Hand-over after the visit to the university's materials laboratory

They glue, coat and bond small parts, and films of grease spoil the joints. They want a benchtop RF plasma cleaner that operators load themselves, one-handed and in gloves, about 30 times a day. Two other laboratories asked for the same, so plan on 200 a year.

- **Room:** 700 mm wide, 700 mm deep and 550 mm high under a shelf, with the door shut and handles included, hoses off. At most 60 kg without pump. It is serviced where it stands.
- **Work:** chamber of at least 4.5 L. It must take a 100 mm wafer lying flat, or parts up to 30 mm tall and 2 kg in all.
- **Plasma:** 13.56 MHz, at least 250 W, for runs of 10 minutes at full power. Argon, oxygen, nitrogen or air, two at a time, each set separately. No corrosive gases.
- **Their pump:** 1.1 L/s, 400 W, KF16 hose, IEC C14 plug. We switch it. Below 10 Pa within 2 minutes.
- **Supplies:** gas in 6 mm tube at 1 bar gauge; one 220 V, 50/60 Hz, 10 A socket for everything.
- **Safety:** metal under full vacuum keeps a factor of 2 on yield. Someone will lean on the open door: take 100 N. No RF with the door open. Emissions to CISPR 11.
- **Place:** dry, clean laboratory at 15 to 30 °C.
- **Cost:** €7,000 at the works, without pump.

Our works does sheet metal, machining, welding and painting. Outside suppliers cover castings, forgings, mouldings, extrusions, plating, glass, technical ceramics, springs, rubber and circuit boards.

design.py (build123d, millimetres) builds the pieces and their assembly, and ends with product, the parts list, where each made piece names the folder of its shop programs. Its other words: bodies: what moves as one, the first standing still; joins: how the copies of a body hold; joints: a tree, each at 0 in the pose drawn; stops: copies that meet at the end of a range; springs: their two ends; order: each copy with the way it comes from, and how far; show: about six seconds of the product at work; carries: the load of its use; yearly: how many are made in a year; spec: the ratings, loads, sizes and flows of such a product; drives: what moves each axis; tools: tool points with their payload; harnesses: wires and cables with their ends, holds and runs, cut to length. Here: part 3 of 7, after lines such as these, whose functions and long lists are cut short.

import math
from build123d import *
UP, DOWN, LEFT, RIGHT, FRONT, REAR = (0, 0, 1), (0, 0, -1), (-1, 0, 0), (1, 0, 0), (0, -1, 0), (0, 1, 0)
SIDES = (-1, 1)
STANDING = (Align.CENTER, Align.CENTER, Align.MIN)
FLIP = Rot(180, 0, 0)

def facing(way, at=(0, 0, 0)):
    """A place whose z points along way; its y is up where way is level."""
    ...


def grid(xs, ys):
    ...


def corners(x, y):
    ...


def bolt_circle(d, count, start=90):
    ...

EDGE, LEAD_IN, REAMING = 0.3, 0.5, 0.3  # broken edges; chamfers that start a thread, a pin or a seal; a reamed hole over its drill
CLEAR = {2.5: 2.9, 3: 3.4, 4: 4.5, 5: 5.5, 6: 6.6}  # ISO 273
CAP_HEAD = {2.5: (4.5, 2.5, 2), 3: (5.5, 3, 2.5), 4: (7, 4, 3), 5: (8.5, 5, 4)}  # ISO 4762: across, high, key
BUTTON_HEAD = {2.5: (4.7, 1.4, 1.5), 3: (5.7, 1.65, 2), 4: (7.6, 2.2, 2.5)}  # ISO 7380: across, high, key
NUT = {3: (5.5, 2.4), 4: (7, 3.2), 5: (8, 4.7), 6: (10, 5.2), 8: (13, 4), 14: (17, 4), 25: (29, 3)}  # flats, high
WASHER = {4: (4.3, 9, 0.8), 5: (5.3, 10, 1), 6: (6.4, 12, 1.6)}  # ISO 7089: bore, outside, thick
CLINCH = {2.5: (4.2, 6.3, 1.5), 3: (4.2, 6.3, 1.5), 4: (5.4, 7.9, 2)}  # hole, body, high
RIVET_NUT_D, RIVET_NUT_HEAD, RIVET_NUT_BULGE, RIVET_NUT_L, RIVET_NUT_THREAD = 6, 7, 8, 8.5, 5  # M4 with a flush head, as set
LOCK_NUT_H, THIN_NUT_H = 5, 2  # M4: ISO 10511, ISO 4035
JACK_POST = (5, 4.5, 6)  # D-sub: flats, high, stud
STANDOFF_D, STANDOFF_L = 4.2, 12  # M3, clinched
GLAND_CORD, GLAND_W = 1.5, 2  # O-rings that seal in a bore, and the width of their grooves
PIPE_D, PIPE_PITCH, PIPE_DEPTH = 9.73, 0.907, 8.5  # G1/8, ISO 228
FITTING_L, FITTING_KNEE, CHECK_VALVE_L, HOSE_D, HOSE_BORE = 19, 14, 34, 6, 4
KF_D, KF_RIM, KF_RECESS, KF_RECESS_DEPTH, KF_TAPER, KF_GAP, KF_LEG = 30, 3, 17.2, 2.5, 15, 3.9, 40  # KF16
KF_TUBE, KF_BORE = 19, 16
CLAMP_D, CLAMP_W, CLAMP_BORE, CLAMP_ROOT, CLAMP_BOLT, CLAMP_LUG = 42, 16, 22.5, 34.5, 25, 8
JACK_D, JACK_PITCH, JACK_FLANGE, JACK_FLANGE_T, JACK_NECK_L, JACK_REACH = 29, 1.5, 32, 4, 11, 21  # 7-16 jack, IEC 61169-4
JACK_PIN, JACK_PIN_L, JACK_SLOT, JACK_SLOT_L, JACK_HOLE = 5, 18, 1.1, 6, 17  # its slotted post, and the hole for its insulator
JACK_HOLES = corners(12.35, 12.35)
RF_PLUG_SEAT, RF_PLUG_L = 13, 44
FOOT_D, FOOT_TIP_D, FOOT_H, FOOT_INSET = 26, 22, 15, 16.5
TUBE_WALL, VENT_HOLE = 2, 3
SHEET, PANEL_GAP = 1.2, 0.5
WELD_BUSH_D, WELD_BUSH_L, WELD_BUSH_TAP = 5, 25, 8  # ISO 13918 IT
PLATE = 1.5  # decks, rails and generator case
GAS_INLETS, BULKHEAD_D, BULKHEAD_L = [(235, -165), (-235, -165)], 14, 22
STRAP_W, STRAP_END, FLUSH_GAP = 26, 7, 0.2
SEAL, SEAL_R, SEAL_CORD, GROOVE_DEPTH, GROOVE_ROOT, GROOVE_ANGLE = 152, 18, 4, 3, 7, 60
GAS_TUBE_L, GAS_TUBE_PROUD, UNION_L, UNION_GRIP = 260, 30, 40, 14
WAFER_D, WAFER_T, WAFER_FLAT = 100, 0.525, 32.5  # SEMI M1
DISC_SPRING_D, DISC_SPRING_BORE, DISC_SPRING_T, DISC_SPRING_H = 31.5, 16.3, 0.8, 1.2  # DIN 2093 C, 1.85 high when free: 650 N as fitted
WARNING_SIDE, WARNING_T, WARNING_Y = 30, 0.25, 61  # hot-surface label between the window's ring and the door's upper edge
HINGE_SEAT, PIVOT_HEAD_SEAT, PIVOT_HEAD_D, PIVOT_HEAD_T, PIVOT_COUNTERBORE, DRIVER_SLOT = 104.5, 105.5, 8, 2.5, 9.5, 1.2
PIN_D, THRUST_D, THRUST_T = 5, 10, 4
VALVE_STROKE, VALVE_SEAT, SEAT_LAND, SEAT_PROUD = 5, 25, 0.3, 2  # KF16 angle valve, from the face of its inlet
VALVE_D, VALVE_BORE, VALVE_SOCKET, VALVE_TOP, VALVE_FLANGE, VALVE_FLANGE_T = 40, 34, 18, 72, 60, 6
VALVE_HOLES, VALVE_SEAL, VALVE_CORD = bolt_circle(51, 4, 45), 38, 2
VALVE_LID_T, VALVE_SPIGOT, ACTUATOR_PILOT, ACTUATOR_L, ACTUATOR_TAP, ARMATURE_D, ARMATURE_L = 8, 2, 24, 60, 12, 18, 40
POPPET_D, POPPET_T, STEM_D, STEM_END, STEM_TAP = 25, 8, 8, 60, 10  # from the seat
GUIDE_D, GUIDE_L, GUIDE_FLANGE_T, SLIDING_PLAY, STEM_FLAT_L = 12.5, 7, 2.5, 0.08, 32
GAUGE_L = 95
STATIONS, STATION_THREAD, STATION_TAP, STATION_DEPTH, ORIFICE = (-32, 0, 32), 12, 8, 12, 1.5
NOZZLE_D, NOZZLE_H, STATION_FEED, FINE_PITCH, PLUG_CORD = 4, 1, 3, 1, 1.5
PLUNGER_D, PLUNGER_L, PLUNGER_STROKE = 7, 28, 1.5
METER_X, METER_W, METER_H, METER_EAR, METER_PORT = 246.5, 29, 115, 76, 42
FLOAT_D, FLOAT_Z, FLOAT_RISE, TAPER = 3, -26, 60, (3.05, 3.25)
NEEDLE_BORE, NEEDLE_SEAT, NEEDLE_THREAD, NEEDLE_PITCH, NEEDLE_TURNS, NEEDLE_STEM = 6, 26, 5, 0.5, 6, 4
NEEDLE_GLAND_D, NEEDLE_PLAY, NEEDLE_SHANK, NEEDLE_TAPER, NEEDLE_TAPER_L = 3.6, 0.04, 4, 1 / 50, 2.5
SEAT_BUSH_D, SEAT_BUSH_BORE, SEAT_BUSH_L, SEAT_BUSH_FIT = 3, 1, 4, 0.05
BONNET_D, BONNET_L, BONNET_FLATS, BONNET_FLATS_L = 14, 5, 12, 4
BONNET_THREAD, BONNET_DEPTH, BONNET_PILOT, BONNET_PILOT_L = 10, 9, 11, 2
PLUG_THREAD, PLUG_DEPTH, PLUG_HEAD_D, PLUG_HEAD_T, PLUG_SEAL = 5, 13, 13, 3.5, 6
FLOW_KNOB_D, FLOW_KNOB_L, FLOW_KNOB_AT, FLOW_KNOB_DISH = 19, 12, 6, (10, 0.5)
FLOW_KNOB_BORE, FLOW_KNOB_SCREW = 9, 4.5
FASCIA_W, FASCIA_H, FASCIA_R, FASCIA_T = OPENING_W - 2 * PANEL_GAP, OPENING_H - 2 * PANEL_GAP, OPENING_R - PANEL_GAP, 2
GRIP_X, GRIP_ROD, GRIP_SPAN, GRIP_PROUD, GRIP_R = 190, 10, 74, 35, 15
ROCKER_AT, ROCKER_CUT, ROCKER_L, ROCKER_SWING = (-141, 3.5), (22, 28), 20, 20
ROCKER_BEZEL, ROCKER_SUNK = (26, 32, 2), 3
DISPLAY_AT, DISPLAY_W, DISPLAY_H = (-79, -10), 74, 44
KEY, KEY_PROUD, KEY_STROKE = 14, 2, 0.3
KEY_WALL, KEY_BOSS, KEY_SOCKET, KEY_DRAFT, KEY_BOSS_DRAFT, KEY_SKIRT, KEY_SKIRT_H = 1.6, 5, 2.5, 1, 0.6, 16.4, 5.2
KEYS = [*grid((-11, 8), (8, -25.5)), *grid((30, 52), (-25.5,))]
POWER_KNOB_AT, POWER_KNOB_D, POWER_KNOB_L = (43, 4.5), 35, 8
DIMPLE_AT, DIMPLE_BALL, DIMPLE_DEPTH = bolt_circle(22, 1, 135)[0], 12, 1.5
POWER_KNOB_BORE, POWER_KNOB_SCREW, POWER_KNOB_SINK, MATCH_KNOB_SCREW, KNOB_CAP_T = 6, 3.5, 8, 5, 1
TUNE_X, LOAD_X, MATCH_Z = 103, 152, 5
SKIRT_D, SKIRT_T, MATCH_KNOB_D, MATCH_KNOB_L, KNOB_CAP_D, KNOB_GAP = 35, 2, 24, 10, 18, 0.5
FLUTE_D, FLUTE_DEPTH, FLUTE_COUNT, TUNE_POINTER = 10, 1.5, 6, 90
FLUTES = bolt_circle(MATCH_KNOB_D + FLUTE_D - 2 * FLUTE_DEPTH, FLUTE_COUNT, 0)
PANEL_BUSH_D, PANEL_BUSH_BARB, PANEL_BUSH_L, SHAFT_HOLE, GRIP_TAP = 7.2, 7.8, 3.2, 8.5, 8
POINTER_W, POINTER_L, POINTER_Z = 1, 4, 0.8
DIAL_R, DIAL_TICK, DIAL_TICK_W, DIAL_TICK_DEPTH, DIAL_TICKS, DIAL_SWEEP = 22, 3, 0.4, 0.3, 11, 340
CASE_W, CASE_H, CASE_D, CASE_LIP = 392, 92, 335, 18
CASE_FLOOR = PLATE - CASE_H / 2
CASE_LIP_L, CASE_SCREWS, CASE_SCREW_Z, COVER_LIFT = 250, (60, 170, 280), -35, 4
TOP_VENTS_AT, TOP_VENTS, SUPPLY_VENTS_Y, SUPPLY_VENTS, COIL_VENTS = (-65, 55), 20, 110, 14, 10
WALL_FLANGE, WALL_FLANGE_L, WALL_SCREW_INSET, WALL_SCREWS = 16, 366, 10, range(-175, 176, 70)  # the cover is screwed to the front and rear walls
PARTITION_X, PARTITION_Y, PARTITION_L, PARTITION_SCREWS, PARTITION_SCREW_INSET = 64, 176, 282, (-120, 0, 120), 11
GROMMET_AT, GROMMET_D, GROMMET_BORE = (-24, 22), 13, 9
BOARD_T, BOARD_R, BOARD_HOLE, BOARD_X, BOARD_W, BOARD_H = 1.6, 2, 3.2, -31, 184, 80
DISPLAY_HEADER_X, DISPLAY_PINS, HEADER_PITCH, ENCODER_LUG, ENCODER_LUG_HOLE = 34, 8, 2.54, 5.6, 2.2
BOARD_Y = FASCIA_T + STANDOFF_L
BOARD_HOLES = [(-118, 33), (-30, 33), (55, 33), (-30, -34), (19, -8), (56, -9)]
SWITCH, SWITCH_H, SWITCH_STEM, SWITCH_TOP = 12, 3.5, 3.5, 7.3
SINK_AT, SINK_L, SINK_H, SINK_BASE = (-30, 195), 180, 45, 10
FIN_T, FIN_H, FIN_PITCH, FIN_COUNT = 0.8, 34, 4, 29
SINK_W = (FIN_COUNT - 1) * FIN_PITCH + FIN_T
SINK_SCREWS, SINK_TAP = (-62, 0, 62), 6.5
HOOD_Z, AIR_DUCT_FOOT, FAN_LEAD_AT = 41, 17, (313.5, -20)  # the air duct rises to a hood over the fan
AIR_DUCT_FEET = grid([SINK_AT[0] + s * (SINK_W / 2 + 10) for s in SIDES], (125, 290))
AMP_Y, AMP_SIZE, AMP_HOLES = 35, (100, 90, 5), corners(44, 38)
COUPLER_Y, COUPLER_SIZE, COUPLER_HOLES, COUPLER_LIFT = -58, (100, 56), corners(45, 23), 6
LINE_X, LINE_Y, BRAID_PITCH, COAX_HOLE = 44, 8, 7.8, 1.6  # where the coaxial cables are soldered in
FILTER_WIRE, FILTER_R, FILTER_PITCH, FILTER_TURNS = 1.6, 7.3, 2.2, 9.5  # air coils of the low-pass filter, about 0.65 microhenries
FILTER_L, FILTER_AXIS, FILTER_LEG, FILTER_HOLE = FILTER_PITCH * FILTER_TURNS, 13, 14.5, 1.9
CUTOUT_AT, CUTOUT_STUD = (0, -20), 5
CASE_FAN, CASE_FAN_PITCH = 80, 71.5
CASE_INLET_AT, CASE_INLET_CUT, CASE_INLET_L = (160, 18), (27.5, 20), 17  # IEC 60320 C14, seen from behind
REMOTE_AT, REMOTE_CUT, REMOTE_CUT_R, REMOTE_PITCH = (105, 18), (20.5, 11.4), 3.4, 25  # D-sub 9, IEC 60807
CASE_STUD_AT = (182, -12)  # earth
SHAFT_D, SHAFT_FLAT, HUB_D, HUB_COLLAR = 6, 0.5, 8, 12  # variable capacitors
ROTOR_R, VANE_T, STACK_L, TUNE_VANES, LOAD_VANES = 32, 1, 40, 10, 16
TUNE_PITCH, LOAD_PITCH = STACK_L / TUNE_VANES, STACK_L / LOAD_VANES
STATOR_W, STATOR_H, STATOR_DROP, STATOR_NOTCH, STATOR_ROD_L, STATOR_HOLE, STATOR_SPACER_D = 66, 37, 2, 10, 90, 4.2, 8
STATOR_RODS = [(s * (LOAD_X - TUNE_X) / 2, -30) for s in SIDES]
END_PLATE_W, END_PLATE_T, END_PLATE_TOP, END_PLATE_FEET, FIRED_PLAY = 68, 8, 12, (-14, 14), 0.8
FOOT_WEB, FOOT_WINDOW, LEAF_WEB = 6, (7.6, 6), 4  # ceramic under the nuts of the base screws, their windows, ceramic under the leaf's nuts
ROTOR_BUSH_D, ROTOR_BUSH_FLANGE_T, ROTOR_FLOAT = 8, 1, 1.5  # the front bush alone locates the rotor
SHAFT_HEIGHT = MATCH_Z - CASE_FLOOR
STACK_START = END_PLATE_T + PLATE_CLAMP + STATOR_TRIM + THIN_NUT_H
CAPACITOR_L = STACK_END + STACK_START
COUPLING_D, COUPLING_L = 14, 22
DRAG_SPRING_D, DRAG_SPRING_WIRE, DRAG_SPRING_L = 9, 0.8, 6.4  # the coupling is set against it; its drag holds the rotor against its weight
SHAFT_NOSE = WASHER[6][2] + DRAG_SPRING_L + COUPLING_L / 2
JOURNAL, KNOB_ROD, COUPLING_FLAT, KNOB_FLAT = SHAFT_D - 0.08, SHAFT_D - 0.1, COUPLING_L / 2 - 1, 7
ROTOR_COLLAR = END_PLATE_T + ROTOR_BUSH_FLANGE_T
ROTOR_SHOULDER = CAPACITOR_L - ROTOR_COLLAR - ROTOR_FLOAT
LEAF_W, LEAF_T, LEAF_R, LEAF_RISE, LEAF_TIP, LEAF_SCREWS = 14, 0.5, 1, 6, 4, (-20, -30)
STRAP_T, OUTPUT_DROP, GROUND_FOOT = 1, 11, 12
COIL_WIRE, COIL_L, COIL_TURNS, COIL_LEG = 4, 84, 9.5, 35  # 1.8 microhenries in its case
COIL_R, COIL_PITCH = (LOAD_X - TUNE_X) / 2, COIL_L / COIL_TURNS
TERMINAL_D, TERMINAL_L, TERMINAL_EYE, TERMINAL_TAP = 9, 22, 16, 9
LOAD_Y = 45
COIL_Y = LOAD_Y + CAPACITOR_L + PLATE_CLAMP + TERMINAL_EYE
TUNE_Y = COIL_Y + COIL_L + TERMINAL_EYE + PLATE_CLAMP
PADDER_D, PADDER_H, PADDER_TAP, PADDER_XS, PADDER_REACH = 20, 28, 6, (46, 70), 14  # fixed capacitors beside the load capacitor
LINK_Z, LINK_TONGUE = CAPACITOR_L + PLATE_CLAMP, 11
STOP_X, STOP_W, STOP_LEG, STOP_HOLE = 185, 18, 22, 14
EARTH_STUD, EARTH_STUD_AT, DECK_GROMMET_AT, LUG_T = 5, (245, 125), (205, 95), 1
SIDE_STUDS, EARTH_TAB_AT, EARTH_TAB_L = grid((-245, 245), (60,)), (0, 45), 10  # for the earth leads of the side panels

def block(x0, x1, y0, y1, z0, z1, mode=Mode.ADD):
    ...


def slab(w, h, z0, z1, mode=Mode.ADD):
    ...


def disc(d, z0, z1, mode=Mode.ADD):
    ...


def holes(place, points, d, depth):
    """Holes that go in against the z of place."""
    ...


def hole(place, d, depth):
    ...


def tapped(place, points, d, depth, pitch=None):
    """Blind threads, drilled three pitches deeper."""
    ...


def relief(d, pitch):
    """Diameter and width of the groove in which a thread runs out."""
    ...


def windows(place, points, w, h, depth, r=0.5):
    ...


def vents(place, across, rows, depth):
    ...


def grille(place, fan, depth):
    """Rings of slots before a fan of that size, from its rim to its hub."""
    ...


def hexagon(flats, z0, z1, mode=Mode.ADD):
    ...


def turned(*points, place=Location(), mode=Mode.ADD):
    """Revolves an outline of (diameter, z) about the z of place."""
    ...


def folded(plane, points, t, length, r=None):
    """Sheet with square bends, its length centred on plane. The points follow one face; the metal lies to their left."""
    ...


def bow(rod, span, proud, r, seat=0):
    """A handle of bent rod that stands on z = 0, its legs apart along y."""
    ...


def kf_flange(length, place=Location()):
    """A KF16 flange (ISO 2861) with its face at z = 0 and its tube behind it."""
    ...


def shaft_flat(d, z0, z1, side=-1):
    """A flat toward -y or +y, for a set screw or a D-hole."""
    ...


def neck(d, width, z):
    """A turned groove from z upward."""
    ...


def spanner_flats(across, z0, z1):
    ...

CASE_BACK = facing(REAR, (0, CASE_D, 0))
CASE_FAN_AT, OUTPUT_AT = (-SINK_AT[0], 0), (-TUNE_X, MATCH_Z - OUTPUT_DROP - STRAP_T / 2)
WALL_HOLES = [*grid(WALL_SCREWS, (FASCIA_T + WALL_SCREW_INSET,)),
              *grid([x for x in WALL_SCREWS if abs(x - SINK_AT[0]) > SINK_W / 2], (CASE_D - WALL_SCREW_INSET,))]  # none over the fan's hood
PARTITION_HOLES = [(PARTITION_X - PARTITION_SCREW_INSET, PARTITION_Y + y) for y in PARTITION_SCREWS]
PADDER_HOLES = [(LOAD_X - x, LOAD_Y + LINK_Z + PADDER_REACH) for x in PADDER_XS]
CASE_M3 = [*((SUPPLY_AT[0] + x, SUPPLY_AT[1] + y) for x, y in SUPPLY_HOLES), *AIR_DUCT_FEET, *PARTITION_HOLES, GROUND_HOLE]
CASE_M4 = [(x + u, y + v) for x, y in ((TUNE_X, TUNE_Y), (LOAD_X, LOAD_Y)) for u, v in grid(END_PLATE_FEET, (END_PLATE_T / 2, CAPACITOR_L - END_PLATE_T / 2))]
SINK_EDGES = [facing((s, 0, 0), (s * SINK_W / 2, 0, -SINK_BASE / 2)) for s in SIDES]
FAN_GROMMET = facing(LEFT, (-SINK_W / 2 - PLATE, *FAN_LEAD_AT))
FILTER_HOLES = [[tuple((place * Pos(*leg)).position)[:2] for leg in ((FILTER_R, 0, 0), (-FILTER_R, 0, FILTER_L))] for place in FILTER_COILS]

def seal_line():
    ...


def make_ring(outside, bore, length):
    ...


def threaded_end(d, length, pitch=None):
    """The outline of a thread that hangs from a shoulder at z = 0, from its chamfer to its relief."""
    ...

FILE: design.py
def make_meter_plug():
    """Shuts the top of the bore; its stem is the float's upper stop."""
    stem = METER_H / 2 - FLOAT_Z - FLOAT_RISE - FLOAT_D / 2
    with BuildPart() as plug:
        turned((0, -stem), (2, -stem), (2, -PLUG_DEPTH), *threaded_end(PLUG_THREAD, PLUG_DEPTH), (PLUG_HEAD_D, 0), (PLUG_HEAD_D, PLUG_HEAD_T), (0, PLUG_HEAD_T))
        chamfer(plug.edges().sort_by(Axis.Z)[-1], LEAD_IN)
        slab(2 * PLUG_HEAD_D, DRIVER_SLOT, PLUG_HEAD_T - DRIVER_SLOT, PLUG_HEAD_T, Mode.SUBTRACT)
    return plug.part


def make_bonnet():
    """A pilot centres it in the needle's seat."""
    pilot, screw = BONNET_PILOT - NEEDLE_PLAY, threaded_end(BONNET_THREAD, BONNET_DEPTH - BONNET_PILOT_L, FINE_PITCH)
    with BuildPart() as bonnet:
        turned((NEEDLE_THREAD, -BONNET_DEPTH), *[(d, z - BONNET_PILOT_L) for d, z in screw], (pilot, -BONNET_PILOT_L), (pilot, 0),
               (BONNET_D, 0), (BONNET_D, BONNET_L), (NEEDLE_THREAD, BONNET_L))
        spanner_flats(BONNET_FLATS, BONNET_L - BONNET_FLATS_L, BONNET_L)
    return bonnet.part


NEEDLE_COLLAR = -BONNET_DEPTH - (NEEDLE_TURNS - 1) * NEEDLE_PITCH
NEEDLE_MOUTH = BONNET_DEPTH + 1 + 3 * FINE_PITCH
NEEDLE_GROOVE, NEEDLE_END = -NEEDLE_MOUTH - 4, FLOW_KNOB_AT + FLOW_KNOB_BORE
NEEDLE_SHUT = NEEDLE_PITCH - NEEDLE_SEAT
NEEDLE_TIP = NEEDLE_SHUT - NEEDLE_TAPER_L
NEEDLE_ROOT_D = SEAT_BUSH_BORE + NEEDLE_TAPER * (NEEDLE_PITCH + EDGE)
NEEDLE_TIP_D = NEEDLE_ROOT_D - NEEDLE_TAPER * NEEDLE_TAPER_L
NEEDLE_POINT = [(NEEDLE_TIP_D - EDGE, NEEDLE_TIP - EDGE), (NEEDLE_TIP_D, NEEDLE_TIP), (NEEDLE_ROOT_D, NEEDLE_SHUT), (NEEDLE_SHANK, NEEDLE_SHUT)]


def make_needle():
    """Drawn just shut, with the meter's face at z = 0: the taper itself closes the soft seat, whatever size that has, and a turn further in
    the shoulder stops it. It passes about 15, 60 and 140 mL/min at a half, one and one and a half turns; fully open it flushes the line."""
    piston, stem, z = NEEDLE_BORE - NEEDLE_PLAY, NEEDLE_STEM - NEEDLE_PLAY, NEEDLE_GROOVE
    with BuildPart() as needle:
        turned((0, NEEDLE_TIP - EDGE), *NEEDLE_POINT, (NEEDLE_SHANK, z - 2.5), (piston, z - 2.5), (piston, NEEDLE_COLLAR),
               (NEEDLE_THREAD, NEEDLE_COLLAR), (NEEDLE_THREAD, BONNET_L), (stem, BONNET_L + 0.5), (stem, NEEDLE_END), (0, NEEDLE_END))
        chamfer(needle.edges().sort_by(Axis.Z)[-1], EDGE)
        neck(NEEDLE_GLAND_D, GLAND_W, z - GLAND_W / 2)
        neck(*relief(NEEDLE_THREAD, NEEDLE_PITCH), NEEDLE_COLLAR)
        shaft_flat(NEEDLE_STEM, FLOW_KNOB_AT + 1, NEEDLE_END)
    return needle.part


def make_flow_knob():
    with BuildPart() as knob:
        disc(FLOW_KNOB_D, 0, FLOW_KNOB_L)
        chamfer(knob.edges().sort_by(Axis.Z)[-1], 1)
        hole(Pos(0, 0, FLOW_KNOB_L), *FLOW_KNOB_DISH)
        hole(FLIP, NEEDLE_STEM, FLOW_KNOB_BORE)
        hole(facing(FRONT, (0, -FLOW_KNOB_D / 2, FLOW_KNOB_SCREW)), 3, FLOW_KNOB_D / 2)
    return knob.part


# Generator


def fascia_cuts(place, t, play, shaft_hole):
    """Openings that the front plate and the wall behind it share."""
    windows(place, [DISPLAY_AT], DISPLAY_W + play, DISPLAY_H + play, t)
    windows(place, KEYS, KEY + play, KEY + play, t)
    hole(place * Pos(*POWER_KNOB_AT), SHAFT_HOLE, t)
    holes(place, [(TUNE_X, MATCH_Z), (LOAD_X, MATCH_Z)], shaft_hole, t)
    holes(place, corners(GRIP_X, GRIP_SPAN / 2), CLEAR[4], t)


def make_generator_front():
    with BuildPart() as front:
        with BuildSketch():
            RectangleRounded(FASCIA_W, FASCIA_H, FASCIA_R)
        extrude(amount=-FASCIA_T)
        fascia_cuts(Pos(), FASCIA_T, 0.5, SHAFT_HOLE)
        windows(Pos(), [ROCKER_AT], *ROCKER_CUT, FASCIA_T)
        with BuildSketch():
            with Locations((TUNE_X, MATCH_Z), (LOAD_X, MATCH_Z)):
                with PolarLocations(DIAL_R, DIAL_TICKS, 90 - DIAL_SWEEP / 2, DIAL_SWEEP, endpoint=True):
                    Rectangle(DIAL_TICK, DIAL_TICK_W)
        extrude(amount=-DIAL_TICK_DEPTH, mode=Mode.SUBTRACT)
    return front.part


def make_generator_chassis():
    """The cover, screwed to its lips and to a flange along the top of each wall, closes it to a box."""
    w, h = CASE_W / 2 - PLATE, CASE_H / 2
    top, wall, floor = h - PLATE - 0.5, facing(FRONT, (0, FASCIA_T, 0)), Pos(0, 0, CASE_FLOOR)
    with BuildPart() as chassis:
        folded(Plane.YZ, [(FASCIA_T, top), (FASCIA_T, -h), (CASE_D, -h), (CASE_D, top)], PLATE, 2 * w - 4 * PLATE)
        folded(Plane.XZ.offset(-CASE_SCREWS[1]), [(-w, CASE_LIP - h), (-w, -h), (w, -h), (w, CASE_LIP - h)], PLATE, CASE_LIP_L)
        block(-CASE_W / 2, CASE_W / 2, FASCIA_T, FASCIA_T + PLATE, COVER_LIFT - h, top)
        block(-WALL_FLANGE_L / 2 - PLATE, WALL_FLANGE_L / 2 + PLATE, 0, CASE_D, h - 4 * PLATE, h, Mode.SUBTRACT)  # bend reliefs
        for y, s in ((FASCIA_T, 1), (CASE_D, -1)):
            folded(Plane.YZ, [(y + s * WALL_FLANGE, h - PLATE), (y, h - PLATE), (y, 0)][::s], PLATE, WALL_FLANGE_L)
        holes(Pos(0, 0, h - PLATE), WALL_HOLES, CLINCH[3][0], PLATE)
        fascia_cuts(wall, PLATE, 1, PANEL_BUSH_D)
        windows(wall, [ROCKER_AT], *ROCKER_BEZEL[:2], PLATE)
        holes(wall, BOARD_HOLES, STANDOFF_D, PLATE)
        holes(floor, CASE_M3, CLEAR[3], PLATE)
        holes(floor, CASE_M4 + PADDER_HOLES, CLEAR[4], PLATE)
        for s in SIDES:
            holes(facing((s, 0, 0), (s * w, 0, CASE_SCREW_Z)), [(s * y, 0) for y in CASE_SCREWS], CLINCH[3][0], PLATE)
        grille(CASE_BACK * Pos(*CASE_FAN_AT), CASE_FAN, PLATE)
        holes(CASE_BACK * Pos(*CASE_FAN_AT), corners(CASE_FAN_PITCH / 2, CASE_FAN_PITCH / 2), CLEAR[4], PLATE)
        windows(CASE_BACK, [CASE_INLET_AT], *CASE_INLET_CUT, PLATE)
        windows(CASE_BACK, [REMOTE_AT], *REMOTE_CUT, PLATE, REMOTE_CUT_R)
        with BuildSketch(Plane(CASE_BACK * Pos(*REMOTE_AT))):
            SlotCenterToCenter(REMOTE_PITCH, BOARD_HOLE)
        extrude(amount=-PLATE, mode=Mode.SUBTRACT)
        hole(CASE_BACK * Pos(*CASE_STUD_AT), EARTH_STUD, PLATE)
        hole(CASE_BACK * Pos(*OUTPUT_AT), JACK_HOLE, PLATE)
        holes(CASE_BACK * Pos(*OUTPUT_AT), JACK_HOLES, CLINCH[3][0], PLATE)
        holes(CASE_BACK, [(s * STOP_X, STOP_HOLE - h) for s in SIDES], CLINCH[4][0], PLATE)
    return chassis.part


def make_generator_cover():
    w, h, start = CASE_W / 2, CASE_H / 2, FASCIA_T + PLATE
    with BuildPart() as cover:
        folded(Plane.XZ.offset(-(start + CASE_D) / 2), [(w, COVER_LIFT - h), (w, h), (-w, h), (-w, COVER_LIFT - h)], PLATE, CASE_D - start)
        for s in SIDES:
            holes(facing((s, 0, 0), (s * w, 0, CASE_SCREW_Z)), [(s * y, 0) for y in CASE_SCREWS], CLEAR[3], PLATE)
        holes(Pos(0, 0, h), PARTITION_HOLES + WALL_HOLES, CLEAR[3], PLATE)
        vents(Pos(*TOP_VENTS_AT, h), TOP_VENTS, 1, PLATE)
        vents(facing(LEFT, (-w, SUPPLY_VENTS_Y, MATCH_Z)), SUPPLY_VENTS, 1, PLATE)
        vents(facing(RIGHT, (w, COIL_Y + COIL_L / 2, MATCH_Z)), COIL_VENTS, 1, PLATE)
    return cover.part


def make_partition():
    """Shields the matching network; its face toward the network is x = 0."""
    h = -CASE_FLOOR
    with BuildPart() as partition:
        folded(Plane.XZ, [(-CASE_LIP, -h), (0, -h), (0, h), (-CASE_LIP, h)], PLATE, PARTITION_L)
        holes(Pos(-PARTITION_X, -PARTITION_Y, h), PARTITION_HOLES, CLINCH[3][0], 2 * h)
        holes(facing(RIGHT), [GROMMET_AT], GROMMET_D, PLATE)
    return partition.part


def make_generator_handle():
    with BuildPart() as handle:
        bow(GRIP_ROD, GRIP_SPAN, GRIP_PROUD, GRIP_R)
        tapped(FLIP, [(0, s * GRIP_SPAN / 2) for s in SIDES], 4, GRIP_TAP)
    return handle.part


def make_heat_sink():
    """Skived; the modules sit on z = 0, and the fins hang in the air duct."""
    with BuildPart() as sink:
        with BuildSketch(Plane.XZ):
            Rectangle(SINK_W, SINK_BASE, align=(Align.CENTER, Align.MAX))
            with GridLocations(FIN_PITCH, 0, FIN_COUNT, 1):
                Rectangle(FIN_T, SINK_BASE + FIN_H, align=(Align.CENTER, Align.MAX))
        extrude(amount=SINK_L / 2, both=True)
        for edge in SINK_EDGES:
            tapped(edge, grid(SINK_SCREWS, (0,)), 3, SINK_TAP)
        tapped(Pos(0, AMP_Y), AMP_HOLES, 3, SINK_TAP)
        tapped(Pos(0, COUPLER_Y), COUPLER_HOLES, 3, SINK_TAP)
        tapped(Pos(), [CUTOUT_AT], 3, SINK_TAP)
    return sink.part


def make_air_duct():
    """Its walls carry the heat sink; its hood closes round the fan, which so draws all its air through the fins."""
    w, foot, bend = SINK_W / 2, SINK_W / 2 + AIR_DUCT_FOOT, 2 * PLATE
    front, step, rear = SINK_AT[1] - SINK_L / 2, SINK_AT[1] + SINK_L / 2, CASE_D - PLATE - FLUSH_GAP
    sink_z = CASE_FLOOR + SINK_H
    with BuildPart() as duct:
        folded(Plane.XZ.offset(-(step + PLATE + rear) / 2), [(-w, sink_z), (-w, HOOD_Z), (w, HOOD_Z), (w, sink_z)], PLATE, rear - step - PLATE)
        folded(Plane.YZ, [(step, sink_z + PANEL_GAP), (step, HOOD_Z), (rear, HOOD_Z)], PLATE, SINK_W - bend)
        for s in SIDES:
            block(s * w, s * (w + PLATE), front, rear, CASE_FLOOR + bend, sink_z)
            folded(Plane.XZ.offset(-(front + rear) / 2), [(s * w, sink_z), (s * w, CASE_FLOOR), (s * foot, CASE_FLOOR)][::s], PLATE, rear - front - bend)
        for edge in SINK_EDGES:
            holes(Pos(0, SINK_AT[1], sink_z) * edge * Pos(0, 0, PLATE), grid(SINK_SCREWS, (0,)), CLEAR[3], PLATE)
        holes(Pos(-SINK_AT[0], 0, CASE_FLOOR + PLATE), AIR_DUCT_FEET, CLINCH[3][0], PLATE)
        hole(FAN_GROMMET, GROMMET_D, PLATE)
    return duct.part


def bare_board(w, h, screws):
    with BuildSketch() as outline:
        RectangleRounded(w, h, BOARD_R)
    extrude(outline.sketch, amount=BOARD_T)
    holes(Pos(0, 0, BOARD_T), screws, BOARD_HOLE, BOARD_T)


def make_control_board():
    """Keys, encoder, display, controller and 13.56 MHz oscillator."""
    with BuildPart() as board:
        bare_board(BOARD_W, BOARD_H, [(x - BOARD_X, y) for x, y in BOARD_HOLES])
        holes(Pos(-BOARD_X, 0, BOARD_T) * Pos(*POWER_KNOB_AT), [(0, s * ENCODER_LUG) for s in SIDES], ENCODER_LUG_HOLE, BOARD_T)
    return board.part


def make_coupler_board():
    """Low-pass filter and directional coupler."""
    with BuildPart() as board:
        bare_board(*COUPLER_SIZE, COUPLER_HOLES)
        holes(Pos(0, LINE_Y, BOARD_T), grid((-LINE_X, LINE_X), (0, -BRAID_PITCH)), COAX_HOLE, BOARD_T)
        for legs in FILTER_HOLES:
            holes(Pos(0, 0, BOARD_T), legs, FILTER_HOLE, BOARD_T)
    return board.part


KEY_L = BOARD_Y - SWITCH_TOP + KEY_SOCKET + KEY_PROUD


def make_key():
    """A moulded cap. Its boss is pressed on the stem of the switch; its skirt, behind the wall, keeps it there."""
    depth, socket, core = KEY_L - KEY_WALL, SWITCH_STEM - 0.1, SWITCH_STEM - 0.4
    flare = 2 * depth * math.tan(math.radians(KEY_BOSS_DRAFT))
    with BuildPart() as key:
        with BuildSketch():
            RectangleRounded(KEY, KEY, 1)
        extrude(amount=KEY_L, taper=KEY_DRAFT)
        fillet(key.edges().group_by(Axis.Z)[-1], 0.4)
        with BuildSketch():
            RectangleRounded(KEY_SKIRT, KEY_SKIRT, 2)
        extrude(amount=KEY_SKIRT_H, taper=KEY_DRAFT)
        for size, high in ((KEY, KEY_L), (KEY_SKIRT, KEY_SKIRT_H)):
            with BuildSketch():
                RectangleRounded(size - 2 * KEY_WALL, size - 2 * KEY_WALL, 0.7)
            extrude(amount=high - KEY_WALL, taper=KEY_DRAFT, mode=Mode.SUBTRACT)
        turned((socket, 0), (KEY_BOSS, 0), (KEY_BOSS + flare, depth), (core - flare, depth), (core, KEY_SOCKET), (socket, KEY_SOCKET))
        ledge, shoulder, roof = key.faces().filter_by(Plane.XY).group_by(Axis.Z)[-4:-1]
        fillet([*ledge[0].outer_wire().edges(), *shoulder[0].inner_wires()[0].edges(), *roof.edges()], KEY_WALL / 4)
    return key.part


def make_power_knob():
    with BuildPart() as knob:
        disc(POWER_KNOB_D, 0, POWER_KNOB_L)
        chamfer(knob.edges().sort_by(Axis.Z)[-1], 1)
        hole(FLIP, SHAFT_D, POWER_KNOB_BORE)
        rim = facing(FRONT, (0, -POWER_KNOB_D / 2, POWER_KNOB_SCREW))
        hole(rim, 3, POWER_KNOB_D / 2)
        hole(rim, CLEAR[3], POWER_KNOB_SINK)
        with Locations((*DIMPLE_AT, POWER_KNOB_L - DIMPLE_DEPTH + DIMPLE_BALL / 2)):
            Sphere(DIMPLE_BALL / 2, mode=Mode.SUBTRACT)
    return knob.part


def make_match_knob():
    with BuildPart() as knob:
        turned((0, 0), (SKIRT_D, 0), (SKIRT_D, SKIRT_T / 2), (MATCH_KNOB_D, SKIRT_T), (MATCH_KNOB_D, MATCH_KNOB_L), (0, MATCH_KNOB_L))
        holes(Pos(0, 0, MATCH_KNOB_L), FLUTES, FLUTE_D, MATCH_KNOB_L - SKIRT_T)
        hole(Pos(0, 0, MATCH_KNOB_L), KNOB_CAP_D + 0.2, KNOB_CAP_T)
        hole(FLIP, SHAFT_D, MATCH_KNOB_L)
        hole(facing(FRONT, (0, -MATCH_KNOB_D / 2, MATCH_KNOB_SCREW)), 3, MATCH_KNOB_D / 2)
        with BuildSketch(Plane((0, SKIRT_D / 2, POINTER_Z))):
            SlotOverall(2 * POINTER_L, POINTER_W, rotation=90)
        extrude(amount=SKIRT_T, mode=Mode.SUBTRACT)
    return knob.part


def make_knob_cap():
    with BuildPart() as cap:
        disc(KNOB_CAP_D, 0, KNOB_CAP_T)
    return cap.part


def knob_shaft_length(capacitor_y):
    return capacitor_y - SHAFT_NOSE + MATCH_KNOB_L - 2


def make_knob_shaft(capacitor_y, pointer=0):
    """Insulating rod from the coupling at z = 0 to the knob."""
    length = knob_shaft_length(capacitor_y)
    with BuildPart() as shaft:
        disc(KNOB_ROD, 0, length)
        shaft_flat(SHAFT_D, 0, COUPLING_FLAT, 1)
        with Locations(Rot(0, 0, pointer)):
            shaft_flat(SHAFT_D, length - KNOB_FLAT, length)
    return shaft.part


def make_tune_shaft():
    return make_knob_shaft(TUNE_Y, TUNE_POINTER)


def make_load_shaft():
    return make_knob_shaft(LOAD_Y)


def make_coupling():
    with BuildPart() as coupling:
        disc(COUPLING_D, -COUPLING_L / 2, COUPLING_L / 2)
        hole(Pos(0, 0, COUPLING_L / 2), SHAFT_D, COUPLING_L)
        holes(facing(REAR, (0, COUPLING_D / 2, 0)), [(0, s * COUPLING_L / 4) for s in SIDES], 3, COUPLING_D / 2)
    return coupling.part

def make_end_plate():
    """Ceramic frame of a capacitor; the shaft's axis is z. Every screw has a nut, in a window or a pocket, so that the ceramic is only squeezed."""
    with BuildPart() as plate:
        with BuildSketch() as outline:
            with Locations((0, END_PLATE_TOP)):
                Rectangle(END_PLATE_W, SHAFT_HEIGHT + END_PLATE_TOP, align=(Align.CENTER, Align.MAX))
            chamfer(outline.vertices().group_by(Axis.Y)[-1], END_PLATE_TOP)
            fillet(outline.vertices(), 2)
        extrude(amount=END_PLATE_T)
        face = Pos(0, 0, END_PLATE_T)
        hole(face, ROTOR_BUSH_D + FIRED_PLAY, END_PLATE_T)
        holes(face, STATOR_RODS, 4 + FIRED_PLAY, END_PLATE_T)
        holes(face, grid((0,), LEAF_SCREWS), CLEAR[3], END_PLATE_T)
        with BuildSketch() as pockets:
            with Locations(*grid((0,), LEAF_SCREWS)):
                RegularPolygon((NUT[3][0] + FIRED_PLAY / 2) / 2, 6, major_radius=False)
            fillet(pockets.vertices(), 0.5)
        extrude(amount=END_PLATE_T - LEAF_WEB, mode=Mode.SUBTRACT)
        windows(face, grid(END_PLATE_FEET, (FOOT_WEB + FOOT_WINDOW[1] / 2 - SHAFT_HEIGHT,)), *FOOT_WINDOW, END_PLATE_T, EDGE)
        holes(facing(FRONT, (0, -SHAFT_HEIGHT, END_PLATE_T / 2)), grid(END_PLATE_FEET, (0,)), CLEAR[4], FOOT_WEB)
    return plate.part


def make_rotor_shaft(pitch):
    """z = 0 at the capacitor's front. The drag spring, and the contact leaf on its tail, press the collar on the front bush."""
    seat, tail = STACK_START + pitch / 2, CAPACITOR_L + LEAF_RISE
    with BuildPart() as shaft:
        turned((0, -SHAFT_NOSE), (JOURNAL, -SHAFT_NOSE), (JOURNAL, ROTOR_COLLAR), (HUB_COLLAR, ROTOR_COLLAR), (HUB_COLLAR, seat), (HUB_D, seat),
               (HUB_D, ROTOR_SHOULDER), (JOURNAL, ROTOR_SHOULDER), (JOURNAL, tail - 1), (JOURNAL - 2, tail), (0, tail))
        chamfer(shaft.edges().sort_by(Axis.Z)[0], LEAD_IN)
        shaft_flat(SHAFT_D, -SHAFT_NOSE, COUPLING_FLAT - SHAFT_NOSE, 1)
        shaft_flat(HUB_D, seat, ROTOR_SHOULDER)
    return shaft.part


def make_tune_rotor_shaft():
    return make_rotor_shaft(TUNE_PITCH)


def make_load_rotor_shaft():
    return make_rotor_shaft(LOAD_PITCH)


def make_rotor_vane():
    """Half a disc, drawn half meshed: half a turn covers the capacitor's range."""
    with BuildPart() as vane:
        with BuildSketch() as outline:
            Circle(ROTOR_R)
            Rectangle(ROTOR_R, 2 * ROTOR_R, align=(Align.MIN, Align.CENTER), mode=Mode.INTERSECT)
            fillet(outline.vertices().group_by(Axis.X)[0], 2)
            Circle(HUB_COLLAR / 2 + 0.5)
            Circle(HUB_D / 2 + 0.05, mode=Mode.SUBTRACT)
            with Locations((0, SHAFT_FLAT - HUB_D / 2 - 0.05)):
                Rectangle(HUB_D, 1, align=(Align.CENTER, Align.MAX))
        extrude(amount=VANE_T)
    return vane.part


def make_stator_vane():
    with BuildPart() as vane:
        with BuildSketch():
            with Locations((0, -STATOR_DROP)):
                RectangleRounded(STATOR_W, STATOR_H - STATOR_DROP, 3, align=(Align.CENTER, Align.MAX))
            Circle(STATOR_NOTCH, mode=Mode.SUBTRACT)
            with Locations(*STATOR_RODS):
                Circle(STATOR_HOLE / 2, mode=Mode.SUBTRACT)
        extrude(amount=VANE_T)
    return vane.part


def make_tune_rotor_spacer():
    return make_ring(HUB_COLLAR, HUB_D + 0.1, TUNE_PITCH - VANE_T)


def make_tune_stator_spacer():
    return make_ring(STATOR_SPACER_D, STATOR_HOLE, TUNE_PITCH - VANE_T)


def make_load_rotor_spacer():
    return make_ring(HUB_COLLAR, HUB_D + 0.1, LOAD_PITCH - VANE_T)


def make_load_stator_spacer():
    return make_ring(STATOR_SPACER_D, STATOR_HOLE, LOAD_PITCH - VANE_T)


def make_drag_spring():
    return make_ring(DRAG_SPRING_D, DRAG_SPRING_D - 2 * DRAG_SPRING_WIRE, DRAG_SPRING_L)


def make_contact_leaf():
    """A hook: the shaft passes through its foot, and its tongue, bent further than it sits, presses on the shaft's end with 7 N."""
    top = LEAF_RISE + LEAF_T
    with BuildPart() as leaf:
        folded(Plane.YZ, [(LEAF_SCREWS[1] - 5, 0), (END_PLATE_TOP, 0), (END_PLATE_TOP, top), (-LEAF_TIP, top)], LEAF_T, LEAF_W, LEAF_R)
        hole(Pos(0, 0, LEAF_T), CLEAR[SHAFT_D], LEAF_T)
        holes(Pos(0, 0, LEAF_T), grid((0,), LEAF_SCREWS), CLEAR[3], LEAF_T)
    return leaf.part


def make_padder_link():
    """From a rod of the load capacitor's stator to the tops of both fixed capacitors."""
    (x, y), top, (near, far) = STATOR_RODS[1], PADDER_H - SHAFT_HEIGHT + STRAP_T, PADDER_XS
    with BuildPart() as link:
        folded(Plane.YZ.offset((near + far) / 2), [(y - LINK_TONGUE / 2, 0), (top, 0), (top, PADDER_REACH + LEAF_W / 2)], STRAP_T, far - near + LEAF_W)
        with BuildSketch():
            SlotCenterPoint(((x + near) / 2, y), (x, y), LINK_TONGUE)
        extrude(amount=STRAP_T)
        hole(Pos(x, y, STRAP_T), CLEAR[4], STRAP_T)
        holes(facing(FRONT, (0, top - STRAP_T, 0)), grid(PADDER_XS, (PADDER_REACH,)), CLEAR[4], STRAP_T)
    return link.part


def make_ground_strap():
    """From the load capacitor's leaf to the floor of the case."""
    with BuildPart() as strap:
        folded(Plane.YZ, [(-SHAFT_HEIGHT, GROUND_FOOT + 6), (-SHAFT_HEIGHT, 0), (-OUTPUT_DROP - 2 * STRAP_T, 0)], STRAP_T, LEAF_W)
        holes(Pos(0, 0, STRAP_T), grid((0,), LEAF_SCREWS), CLEAR[3], STRAP_T)
        hole(facing(FRONT, (0, -SHAFT_HEIGHT, GROUND_FOOT)), CLEAR[3], STRAP_T)
    return strap.part


def make_output_strap():
    """From the tune capacitor's leaf into the slot in the post of the output jack."""
    reach = CASE_D - JACK_PIN_L + JACK_SLOT_L - 1 - TUNE_Y - CAPACITOR_L - LEAF_T
    with BuildPart() as strap:
        folded(Plane.YZ, [(LEAF_SCREWS[1] - 5, 0), (-OUTPUT_DROP, 0), (-OUTPUT_DROP, reach)], STRAP_T, LEAF_W)
        holes(Pos(0, 0, STRAP_T), grid((0,), LEAF_SCREWS), CLEAR[3], STRAP_T)
    return strap.part


def make_coil(wire, r, pitch, turns, leg):
    """Left-handed about z, ending on a half turn; both legs run toward +y."""
    with BuildPart() as coil:
        with BuildLine():
            Helix(pitch, pitch * turns, r, lefthand=True)
        with BuildSketch(Plane.XZ):
            with Locations((r, 0)):
                Circle(wire / 2)
        sweep(is_frenet=True)
        with BuildSketch(Plane.XZ):
            with Locations((r, 0), (-r, pitch * turns)):
                Circle(wire / 2)
        extrude(amount=-leg)
    return coil.part


def make_matching_coil():
    return make_coil(COIL_WIRE, COIL_R, COIL_PITCH, COIL_TURNS, COIL_LEG)


def make_filter_coil():
    return make_coil(FILTER_WIRE, FILTER_R, FILTER_PITCH, FILTER_TURNS, FILTER_LEG)


def make_coil_terminal():
    with BuildPart() as terminal:
        disc(TERMINAL_D, 0, TERMINAL_L)
        chamfer(terminal.edges().sort_by(Axis.Z)[-1], 1)
        tapped(FLIP, [(0, 0)], 4, TERMINAL_TAP)
        hole(facing(REAR, (0, TERMINAL_D / 2, TERMINAL_EYE)), COIL_WIRE + 0.2, TERMINAL_D)
    return terminal.part


# Bought: fasteners and seals


def shank(d, length):
    return [(0, -length), (0.76 * d, -length), (d, 0.12 * d - length), (d, 0)]


def make_cap_screw(d, length, vented=False):
    across, high, key = CAP_HEAD[d]
    with BuildPart() as screw:
        turned(*shank(d, length), (across, 0), (across, 0.9 * high), (0.9 * across, high), (0, high))
        hexagon(key, 0.45 * high, high, Mode.SUBTRACT)
        if vented:
            disc(1, -length, high, Mode.SUBTRACT)
    return screw.part


def make_button_screw(d, length):
    across, high, key = BUTTON_HEAD[d]
    with BuildPart() as screw:
        turned(*shank(d, length), (across, 0), (across, 0.15 * high), (0.91 * across, 0.4 * high), (0.42 * across, high), (0, high))
        hexagon(key, 0.4 * high, high, Mode.SUBTRACT)
    return screw.part


def make_set_screw(d, length):
    with BuildPart() as screw:
        turned(*shank(d, length), (0, 0))
        hexagon(d / 2, -d / 2, 0, Mode.SUBTRACT)
    return screw.part


def make_pin(d, length):
    with BuildPart() as pin:
        disc(d, 0, length)
        chamfer(pin.edges().filter_by(GeomType.CIRCLE), d / 10)
    return pin.part


def make_stud(d, length):
    with BuildPart() as stud:
        disc(d, 0, length)
        chamfer(stud.edges().sort_by(Axis.Z)[-1], 0.12 * d)
    return stud.part


def make_weld_bush(d, length):
    with BuildPart() as bush:
        disc(d, 0, length)
        disc(d + 1.5, 0, 0.8)
        hole(Pos(0, 0, length), 3, WELD_BUSH_TAP)
    return bush.part


def make_earth_tab():
    with BuildPart() as tab:
        block(-3.15, 3.15, -0.4, 8, 0, 0.8)
        slab(6.3, 0.8, 0, EARTH_TAB_L)
    return tab.part


def make_plunger(d, length):
    with BuildPart() as plunger:
        disc(d, 0, length)
    return plunger.part


def make_nut(d, high=None):
    high = high or NUT[d][1]
    with BuildPart() as nut:
        hexagon(NUT[d][0], 0, high)
        disc(d, 0, high, Mode.SUBTRACT)
    return nut.part


def make_washer(d):
    bore, outside, thick = WASHER[d]
    return make_ring(outside, bore, thick)


def make_disc_spring():
    """As fitted; its inner edge stands on z = 0."""
    with BuildPart() as spring:
        turned((DISC_SPRING_BORE, 0), (DISC_SPRING_D, DISC_SPRING_H - DISC_SPRING_T), (DISC_SPRING_D, DISC_SPRING_H), (DISC_SPRING_BORE, DISC_SPRING_T))
    return spring.part


def make_rotor_bush():
    with BuildPart() as bush:
        disc(HUB_COLLAR, 0, ROTOR_BUSH_FLANGE_T)
        disc(ROTOR_BUSH_D, ROTOR_BUSH_FLANGE_T - END_PLATE_T, 0)
        disc(SHAFT_D, -END_PLATE_T, ROTOR_BUSH_FLANGE_T, Mode.SUBTRACT)
    return bush.part


def make_clinch_nut(d):
    seat, body, high = CLINCH[d]
    with BuildPart() as nut:
        turned((d, -0.9), (seat, -0.9), (seat, 0), (body, 0), (body, high), (d, high))
    return nut.part


def make_rivet_nut():
    sunk, throat = (RIVET_NUT_HEAD - RIVET_NUT_D) / 2, RIVET_NUT_THREAD - RIVET_NUT_L
    with BuildPart() as nut:
        turned((CLEAR[4], 0), (RIVET_NUT_HEAD, 0), (RIVET_NUT_D, -sunk), (RIVET_NUT_D, -TUBE_WALL), (RIVET_NUT_BULGE, -TUBE_WALL), (RIVET_NUT_BULGE, -TUBE_WALL - 1),
               (RIVET_NUT_D, throat), (RIVET_NUT_D, -RIVET_NUT_L), (4, -RIVET_NUT_L), (4, throat), (CLEAR[4], throat))
    return nut.part


def make_lock_nut():
    with BuildPart() as nut:
        add(make_nut(4))
        add(make_ring(NUT[4][0] - 0.4, 4, LOCK_NUT_H))
    return nut.part


def make_jack_post():
    """Holds the D-sub socket to the wall, and takes a screw of its plug."""
    flats, high, stud = JACK_POST
    with BuildPart() as post:
        disc(3, -stud, 0)
        hexagon(flats, 0, high)
        hole(Pos(0, 0, high), 3, high - 1)
    return post.part


def make_o_ring(bore, cord):
    with BuildPart() as ring:
        Torus((bore + cord) / 2, cord / 2)
    return ring.part


def make_door_seal():
    with BuildPart() as seal:
        with BuildSketch(Plane.XZ) as cord:
            with Locations((SEAL / 2, 0)):
                Circle(SEAL_CORD / 2)
        sweep(cord.sketch, seal_line())
    return seal.part


def make_grommet():
    rim, lip = GROMMET_D + 4, GROMMET_D + 1.5
    with BuildPart() as grommet:
        turned((GROMMET_BORE, 2), (rim, 2), (rim, 0), (GROMMET_D, 0), (GROMMET_D, -PLATE), (lip, -PLATE), (GROMMET_D - 1, -PLATE - 3), (GROMMET_BORE, -PLATE - 3))
    return grommet.part


def make_foot():
    with BuildPart() as foot:
        Cone(FOOT_TIP_D / 2, FOOT_D / 2, FOOT_H, align=STANDING)
        fillet(foot.edges().sort_by(Axis.Z)[0], 2)
        hole(Pos(0, 0, FOOT_H), 6, 9)
    return foot.part


RACE_T = 1.2


def make_thrust_cage():
    """Lower race and ball cage; the upper race is a plain ring."""
    with BuildPart() as cage:
        turned((PIN_D + 0.2, 0), (THRUST_D, 0), (THRUST_D, RACE_T), (THRUST_D - 1, RACE_T), (THRUST_D - 1, THRUST_T - RACE_T), (PIN_D + 0.2, THRUST_T - RACE_T))
    return cage.part


def make_panel_bush():
    """Clipped into the wall from behind."""
    bore, back = SHAFT_D + 0.05, -FASCIA_T - PLATE
    heel = back - 0.6
    with BuildPart() as bush:
        turned((bore, heel + PANEL_BUSH_L), (PANEL_BUSH_D - 0.2, heel + PANEL_BUSH_L), (PANEL_BUSH_BARB, -FASCIA_T), (PANEL_BUSH_D, -FASCIA_T),
               (PANEL_BUSH_D, back), (11, back), (11, heel), (bore, heel))
        block(-0.4, 0.4, 0, 11, heel, 0, Mode.SUBTRACT)  # the slit lets it close on its way in
    return bush.part


def make_float():
    with BuildPart() as ball:
        Sphere(FLOAT_D / 2)
    return ball.part


def make_warning_label():
    """A triangle that stands on its side, about its middle."""
    with BuildPart() as label:
        with BuildSketch() as outline:
            Polygon(*bolt_circle(WARNING_SIDE / math.cos(math.radians(30)), 3), align=None)
            fillet(outline.vertices(), 2)
        extrude(amount=WARNING_T)
    return label.part


def make_wafer():
    flat = math.sqrt(WAFER_D**2 - WAFER_FLAT**2) / 2
    with BuildPart() as wafer:
        disc(WAFER_D, 0, WAFER_T)
        block(-WAFER_FLAT, WAFER_FLAT, -WAFER_D, -flat, 0, WAFER_T, Mode.SUBTRACT)
    return wafer.part


# Bought: vacuum and gas


def make_centring_ring():
    lip, web = KF_GAP / 2 + 2, KF_GAP / 2
    with BuildPart() as ring:
        turned((KF_BORE, -lip), (17, -lip), (17, -web), (19.6, -web), (19.6, web), (17, web), (17, lip), (KF_BORE, lip))
        add(make_o_ring(18, 5), mode=Mode.SUBTRACT)
    return ring.part


def make_clamp_half(bolt_hole):
    flank = [(d, KF_GAP / 2 + KF_RIM + (KF_D - d) / 2 * math.tan(math.radians(KF_TAPER))) for d in (CLAMP_BORE, CLAMP_ROOT)]
    with BuildPart() as half:
        disc(CLAMP_D, -CLAMP_W / 2, CLAMP_W / 2)
        block(-CLAMP_BOLT - 6, CLAMP_BOLT + 6, 0, CLAMP_LUG, -CLAMP_W / 2, CLAMP_W / 2)
        block(-CLAMP_D, CLAMP_D, -CLAMP_D, 0.5, -CLAMP_W, CLAMP_W, Mode.SUBTRACT)
        disc(CLAMP_BORE, -CLAMP_W, CLAMP_W, Mode.SUBTRACT)
        turned(*flank, *[(d, -z) for d, z in flank[::-1]], mode=Mode.SUBTRACT)
        holes(facing(REAR, (0, CLAMP_LUG, 0)), [(s * CLAMP_BOLT, 0) for s in SIDES], bolt_hole, CLAMP_LUG)
    return half.part


def make_valve_actuator():
    pole = VALVE_SEAT + STEM_END + ARMATURE_L + VALVE_STROKE - VALVE_TOP - VALVE_LID_T
    with BuildPart() as actuator:
        disc(VALVE_FLANGE, 0, ACTUATOR_L)
        chamfer(actuator.edges().sort_by(Axis.Z)[-1], 2)
        hole(FLIP, ACTUATOR_PILOT, GUIDE_FLANGE_T)
        hole(FLIP, ARMATURE_D + 0.1, pole)
        hole(FLIP, VENT_HOLE, ACTUATOR_L)
        holes(FLIP, VALVE_HOLES, 4, ACTUATOR_TAP)
    return actuator.part


def make_armature():
    with BuildPart() as armature:
        disc(ARMATURE_D, 0, ARMATURE_L)
        disc(4, 2 - STEM_TAP, 0)
        hole(FLIP * Pos(ARMATURE_D / 3, 0), 2, ARMATURE_L)  # breather
    return armature.part


def make_gauge():
    with BuildPart() as gauge:
        kf_flange(30, FLIP)
        disc(26, 30, 40)
        disc(42, 40, GAUGE_L)
        chamfer(gauge.edges().sort_by(Axis.Z)[-1], 2)
    return gauge.part


def make_solenoid():
    with BuildPart() as solenoid:
        disc(STATION_THREAD, 1 - STATION_TAP, 0)
        hexagon(19, 0, 4)
        slab(22, 28, 4, 34)
        disc(14, 34, 39)
        disc(PLUNGER_D + 0.1, -STATION_TAP, PLUNGER_L + PLUNGER_STROKE - STATION_DEPTH, Mode.SUBTRACT)
    return solenoid.part


def make_fitting():
    with BuildPart() as fitting:
        disc(PIPE_D, 1 - PIPE_DEPTH, 0)
        hexagon(13, 0, 6)
        disc(12, 6, FITTING_L)
        disc(HOSE_BORE, -PIPE_DEPTH, FITTING_L, Mode.SUBTRACT)
    return fitting.part


def make_check_valve():
    """Opening at 1 bar into the vacuum, it keeps the flowmeter at the pressure of its scale, and each gas out of the other's line."""
    with BuildPart() as valve:
        disc(PIPE_D, 1 - PIPE_DEPTH, 0)
        hexagon(14, 0, CHECK_VALVE_L - 13)
        disc(12, 0, CHECK_VALVE_L)
        disc(HOSE_BORE, -PIPE_DEPTH, CHECK_VALVE_L, Mode.SUBTRACT)
    return valve.part


def make_elbow_fitting():
    with BuildPart() as fitting:
        disc(PIPE_D, 1 - PIPE_DEPTH, 0)
        hexagon(13, 0, 6)
        slab(12.5, 12.5, 6, FITTING_KNEE + 6.5)
        with Locations(facing(FRONT, (0, 0, FITTING_KNEE))):
            disc(12, 0, FITTING_L)
            disc(HOSE_BORE, 0, FITTING_L, Mode.SUBTRACT)
        disc(HOSE_BORE + 1, -PIPE_DEPTH, FITTING_KNEE + 2.5, Mode.SUBTRACT)
    return fitting.part


def make_vent_filter():
    with BuildPart() as vent:
        turned((0, 1 - PIPE_DEPTH), (PIPE_D, 1 - PIPE_DEPTH), (PIPE_D, 4), (11, 4), (8, FITTING_L), (0, FITTING_L))
        hexagon(13, 0, 4)
        disc(HOSE_BORE, -PIPE_DEPTH, FITTING_L - 2, Mode.SUBTRACT)
        holes(facing(FRONT, (0, -6, 0)), grid((0,), (8, 11, 14)), 1.5, 12)  # the pores of the sintered cone
    return vent.part


def make_bulkhead():
    with BuildPart() as union:
        disc(12, -BULKHEAD_L, 12)
        disc(BULKHEAD_D, -14, 0)
        hexagon(17, 0, 5)
        disc(HOSE_BORE, -BULKHEAD_L, 12, Mode.SUBTRACT)
        disc(HOSE_D, 0, 12, Mode.SUBTRACT)
    return union.part


def make_union():
    with BuildPart() as union:
        disc(11, 0, UNION_L)
        for z0, z1 in ((0, 12), (17, 23), (UNION_L - 12, UNION_L)):
            hexagon(14, z0, z1)
        disc(HOSE_BORE, 0, UNION_L, Mode.SUBTRACT)
        disc(HOSE_D, 0, UNION_GRIP, Mode.SUBTRACT)
    return union.part


# Bought: electrics


def make_rf_jack():
    floor = JACK_REACH - 9
    with BuildPart() as jack:
        with BuildSketch():
            RectangleRounded(JACK_FLANGE, JACK_FLANGE, 3)
        extrude(amount=JACK_FLANGE_T)
        turned((0, -JACK_PIN_L), (JACK_PIN, -JACK_PIN_L), (JACK_PIN, -8), (JACK_HOLE - 1, -8), (JACK_HOLE - 1, 0), (24, 0), (24, JACK_NECK_L),
               (JACK_D, JACK_NECK_L), (JACK_D, JACK_REACH), (18.5, JACK_REACH), (18.5, floor), (7, floor), (7, JACK_REACH - 2), (5, JACK_REACH - 2), (5, floor), (0, floor))
        slab(2 * JACK_PIN, JACK_SLOT, -JACK_PIN_L, JACK_SLOT_L - JACK_PIN_L, Mode.SUBTRACT)
        holes(Pos(0, 0, JACK_FLANGE_T), JACK_HOLES, 3.6, JACK_FLANGE_T)
    return jack.part


def make_rf_plug():
    with BuildPart() as plug:
        hexagon(32, 0, 20)
        disc(22, 20, RF_PLUG_L)
        hole(FLIP, JACK_D, JACK_REACH - RF_PLUG_SEAT)
    return plug.part
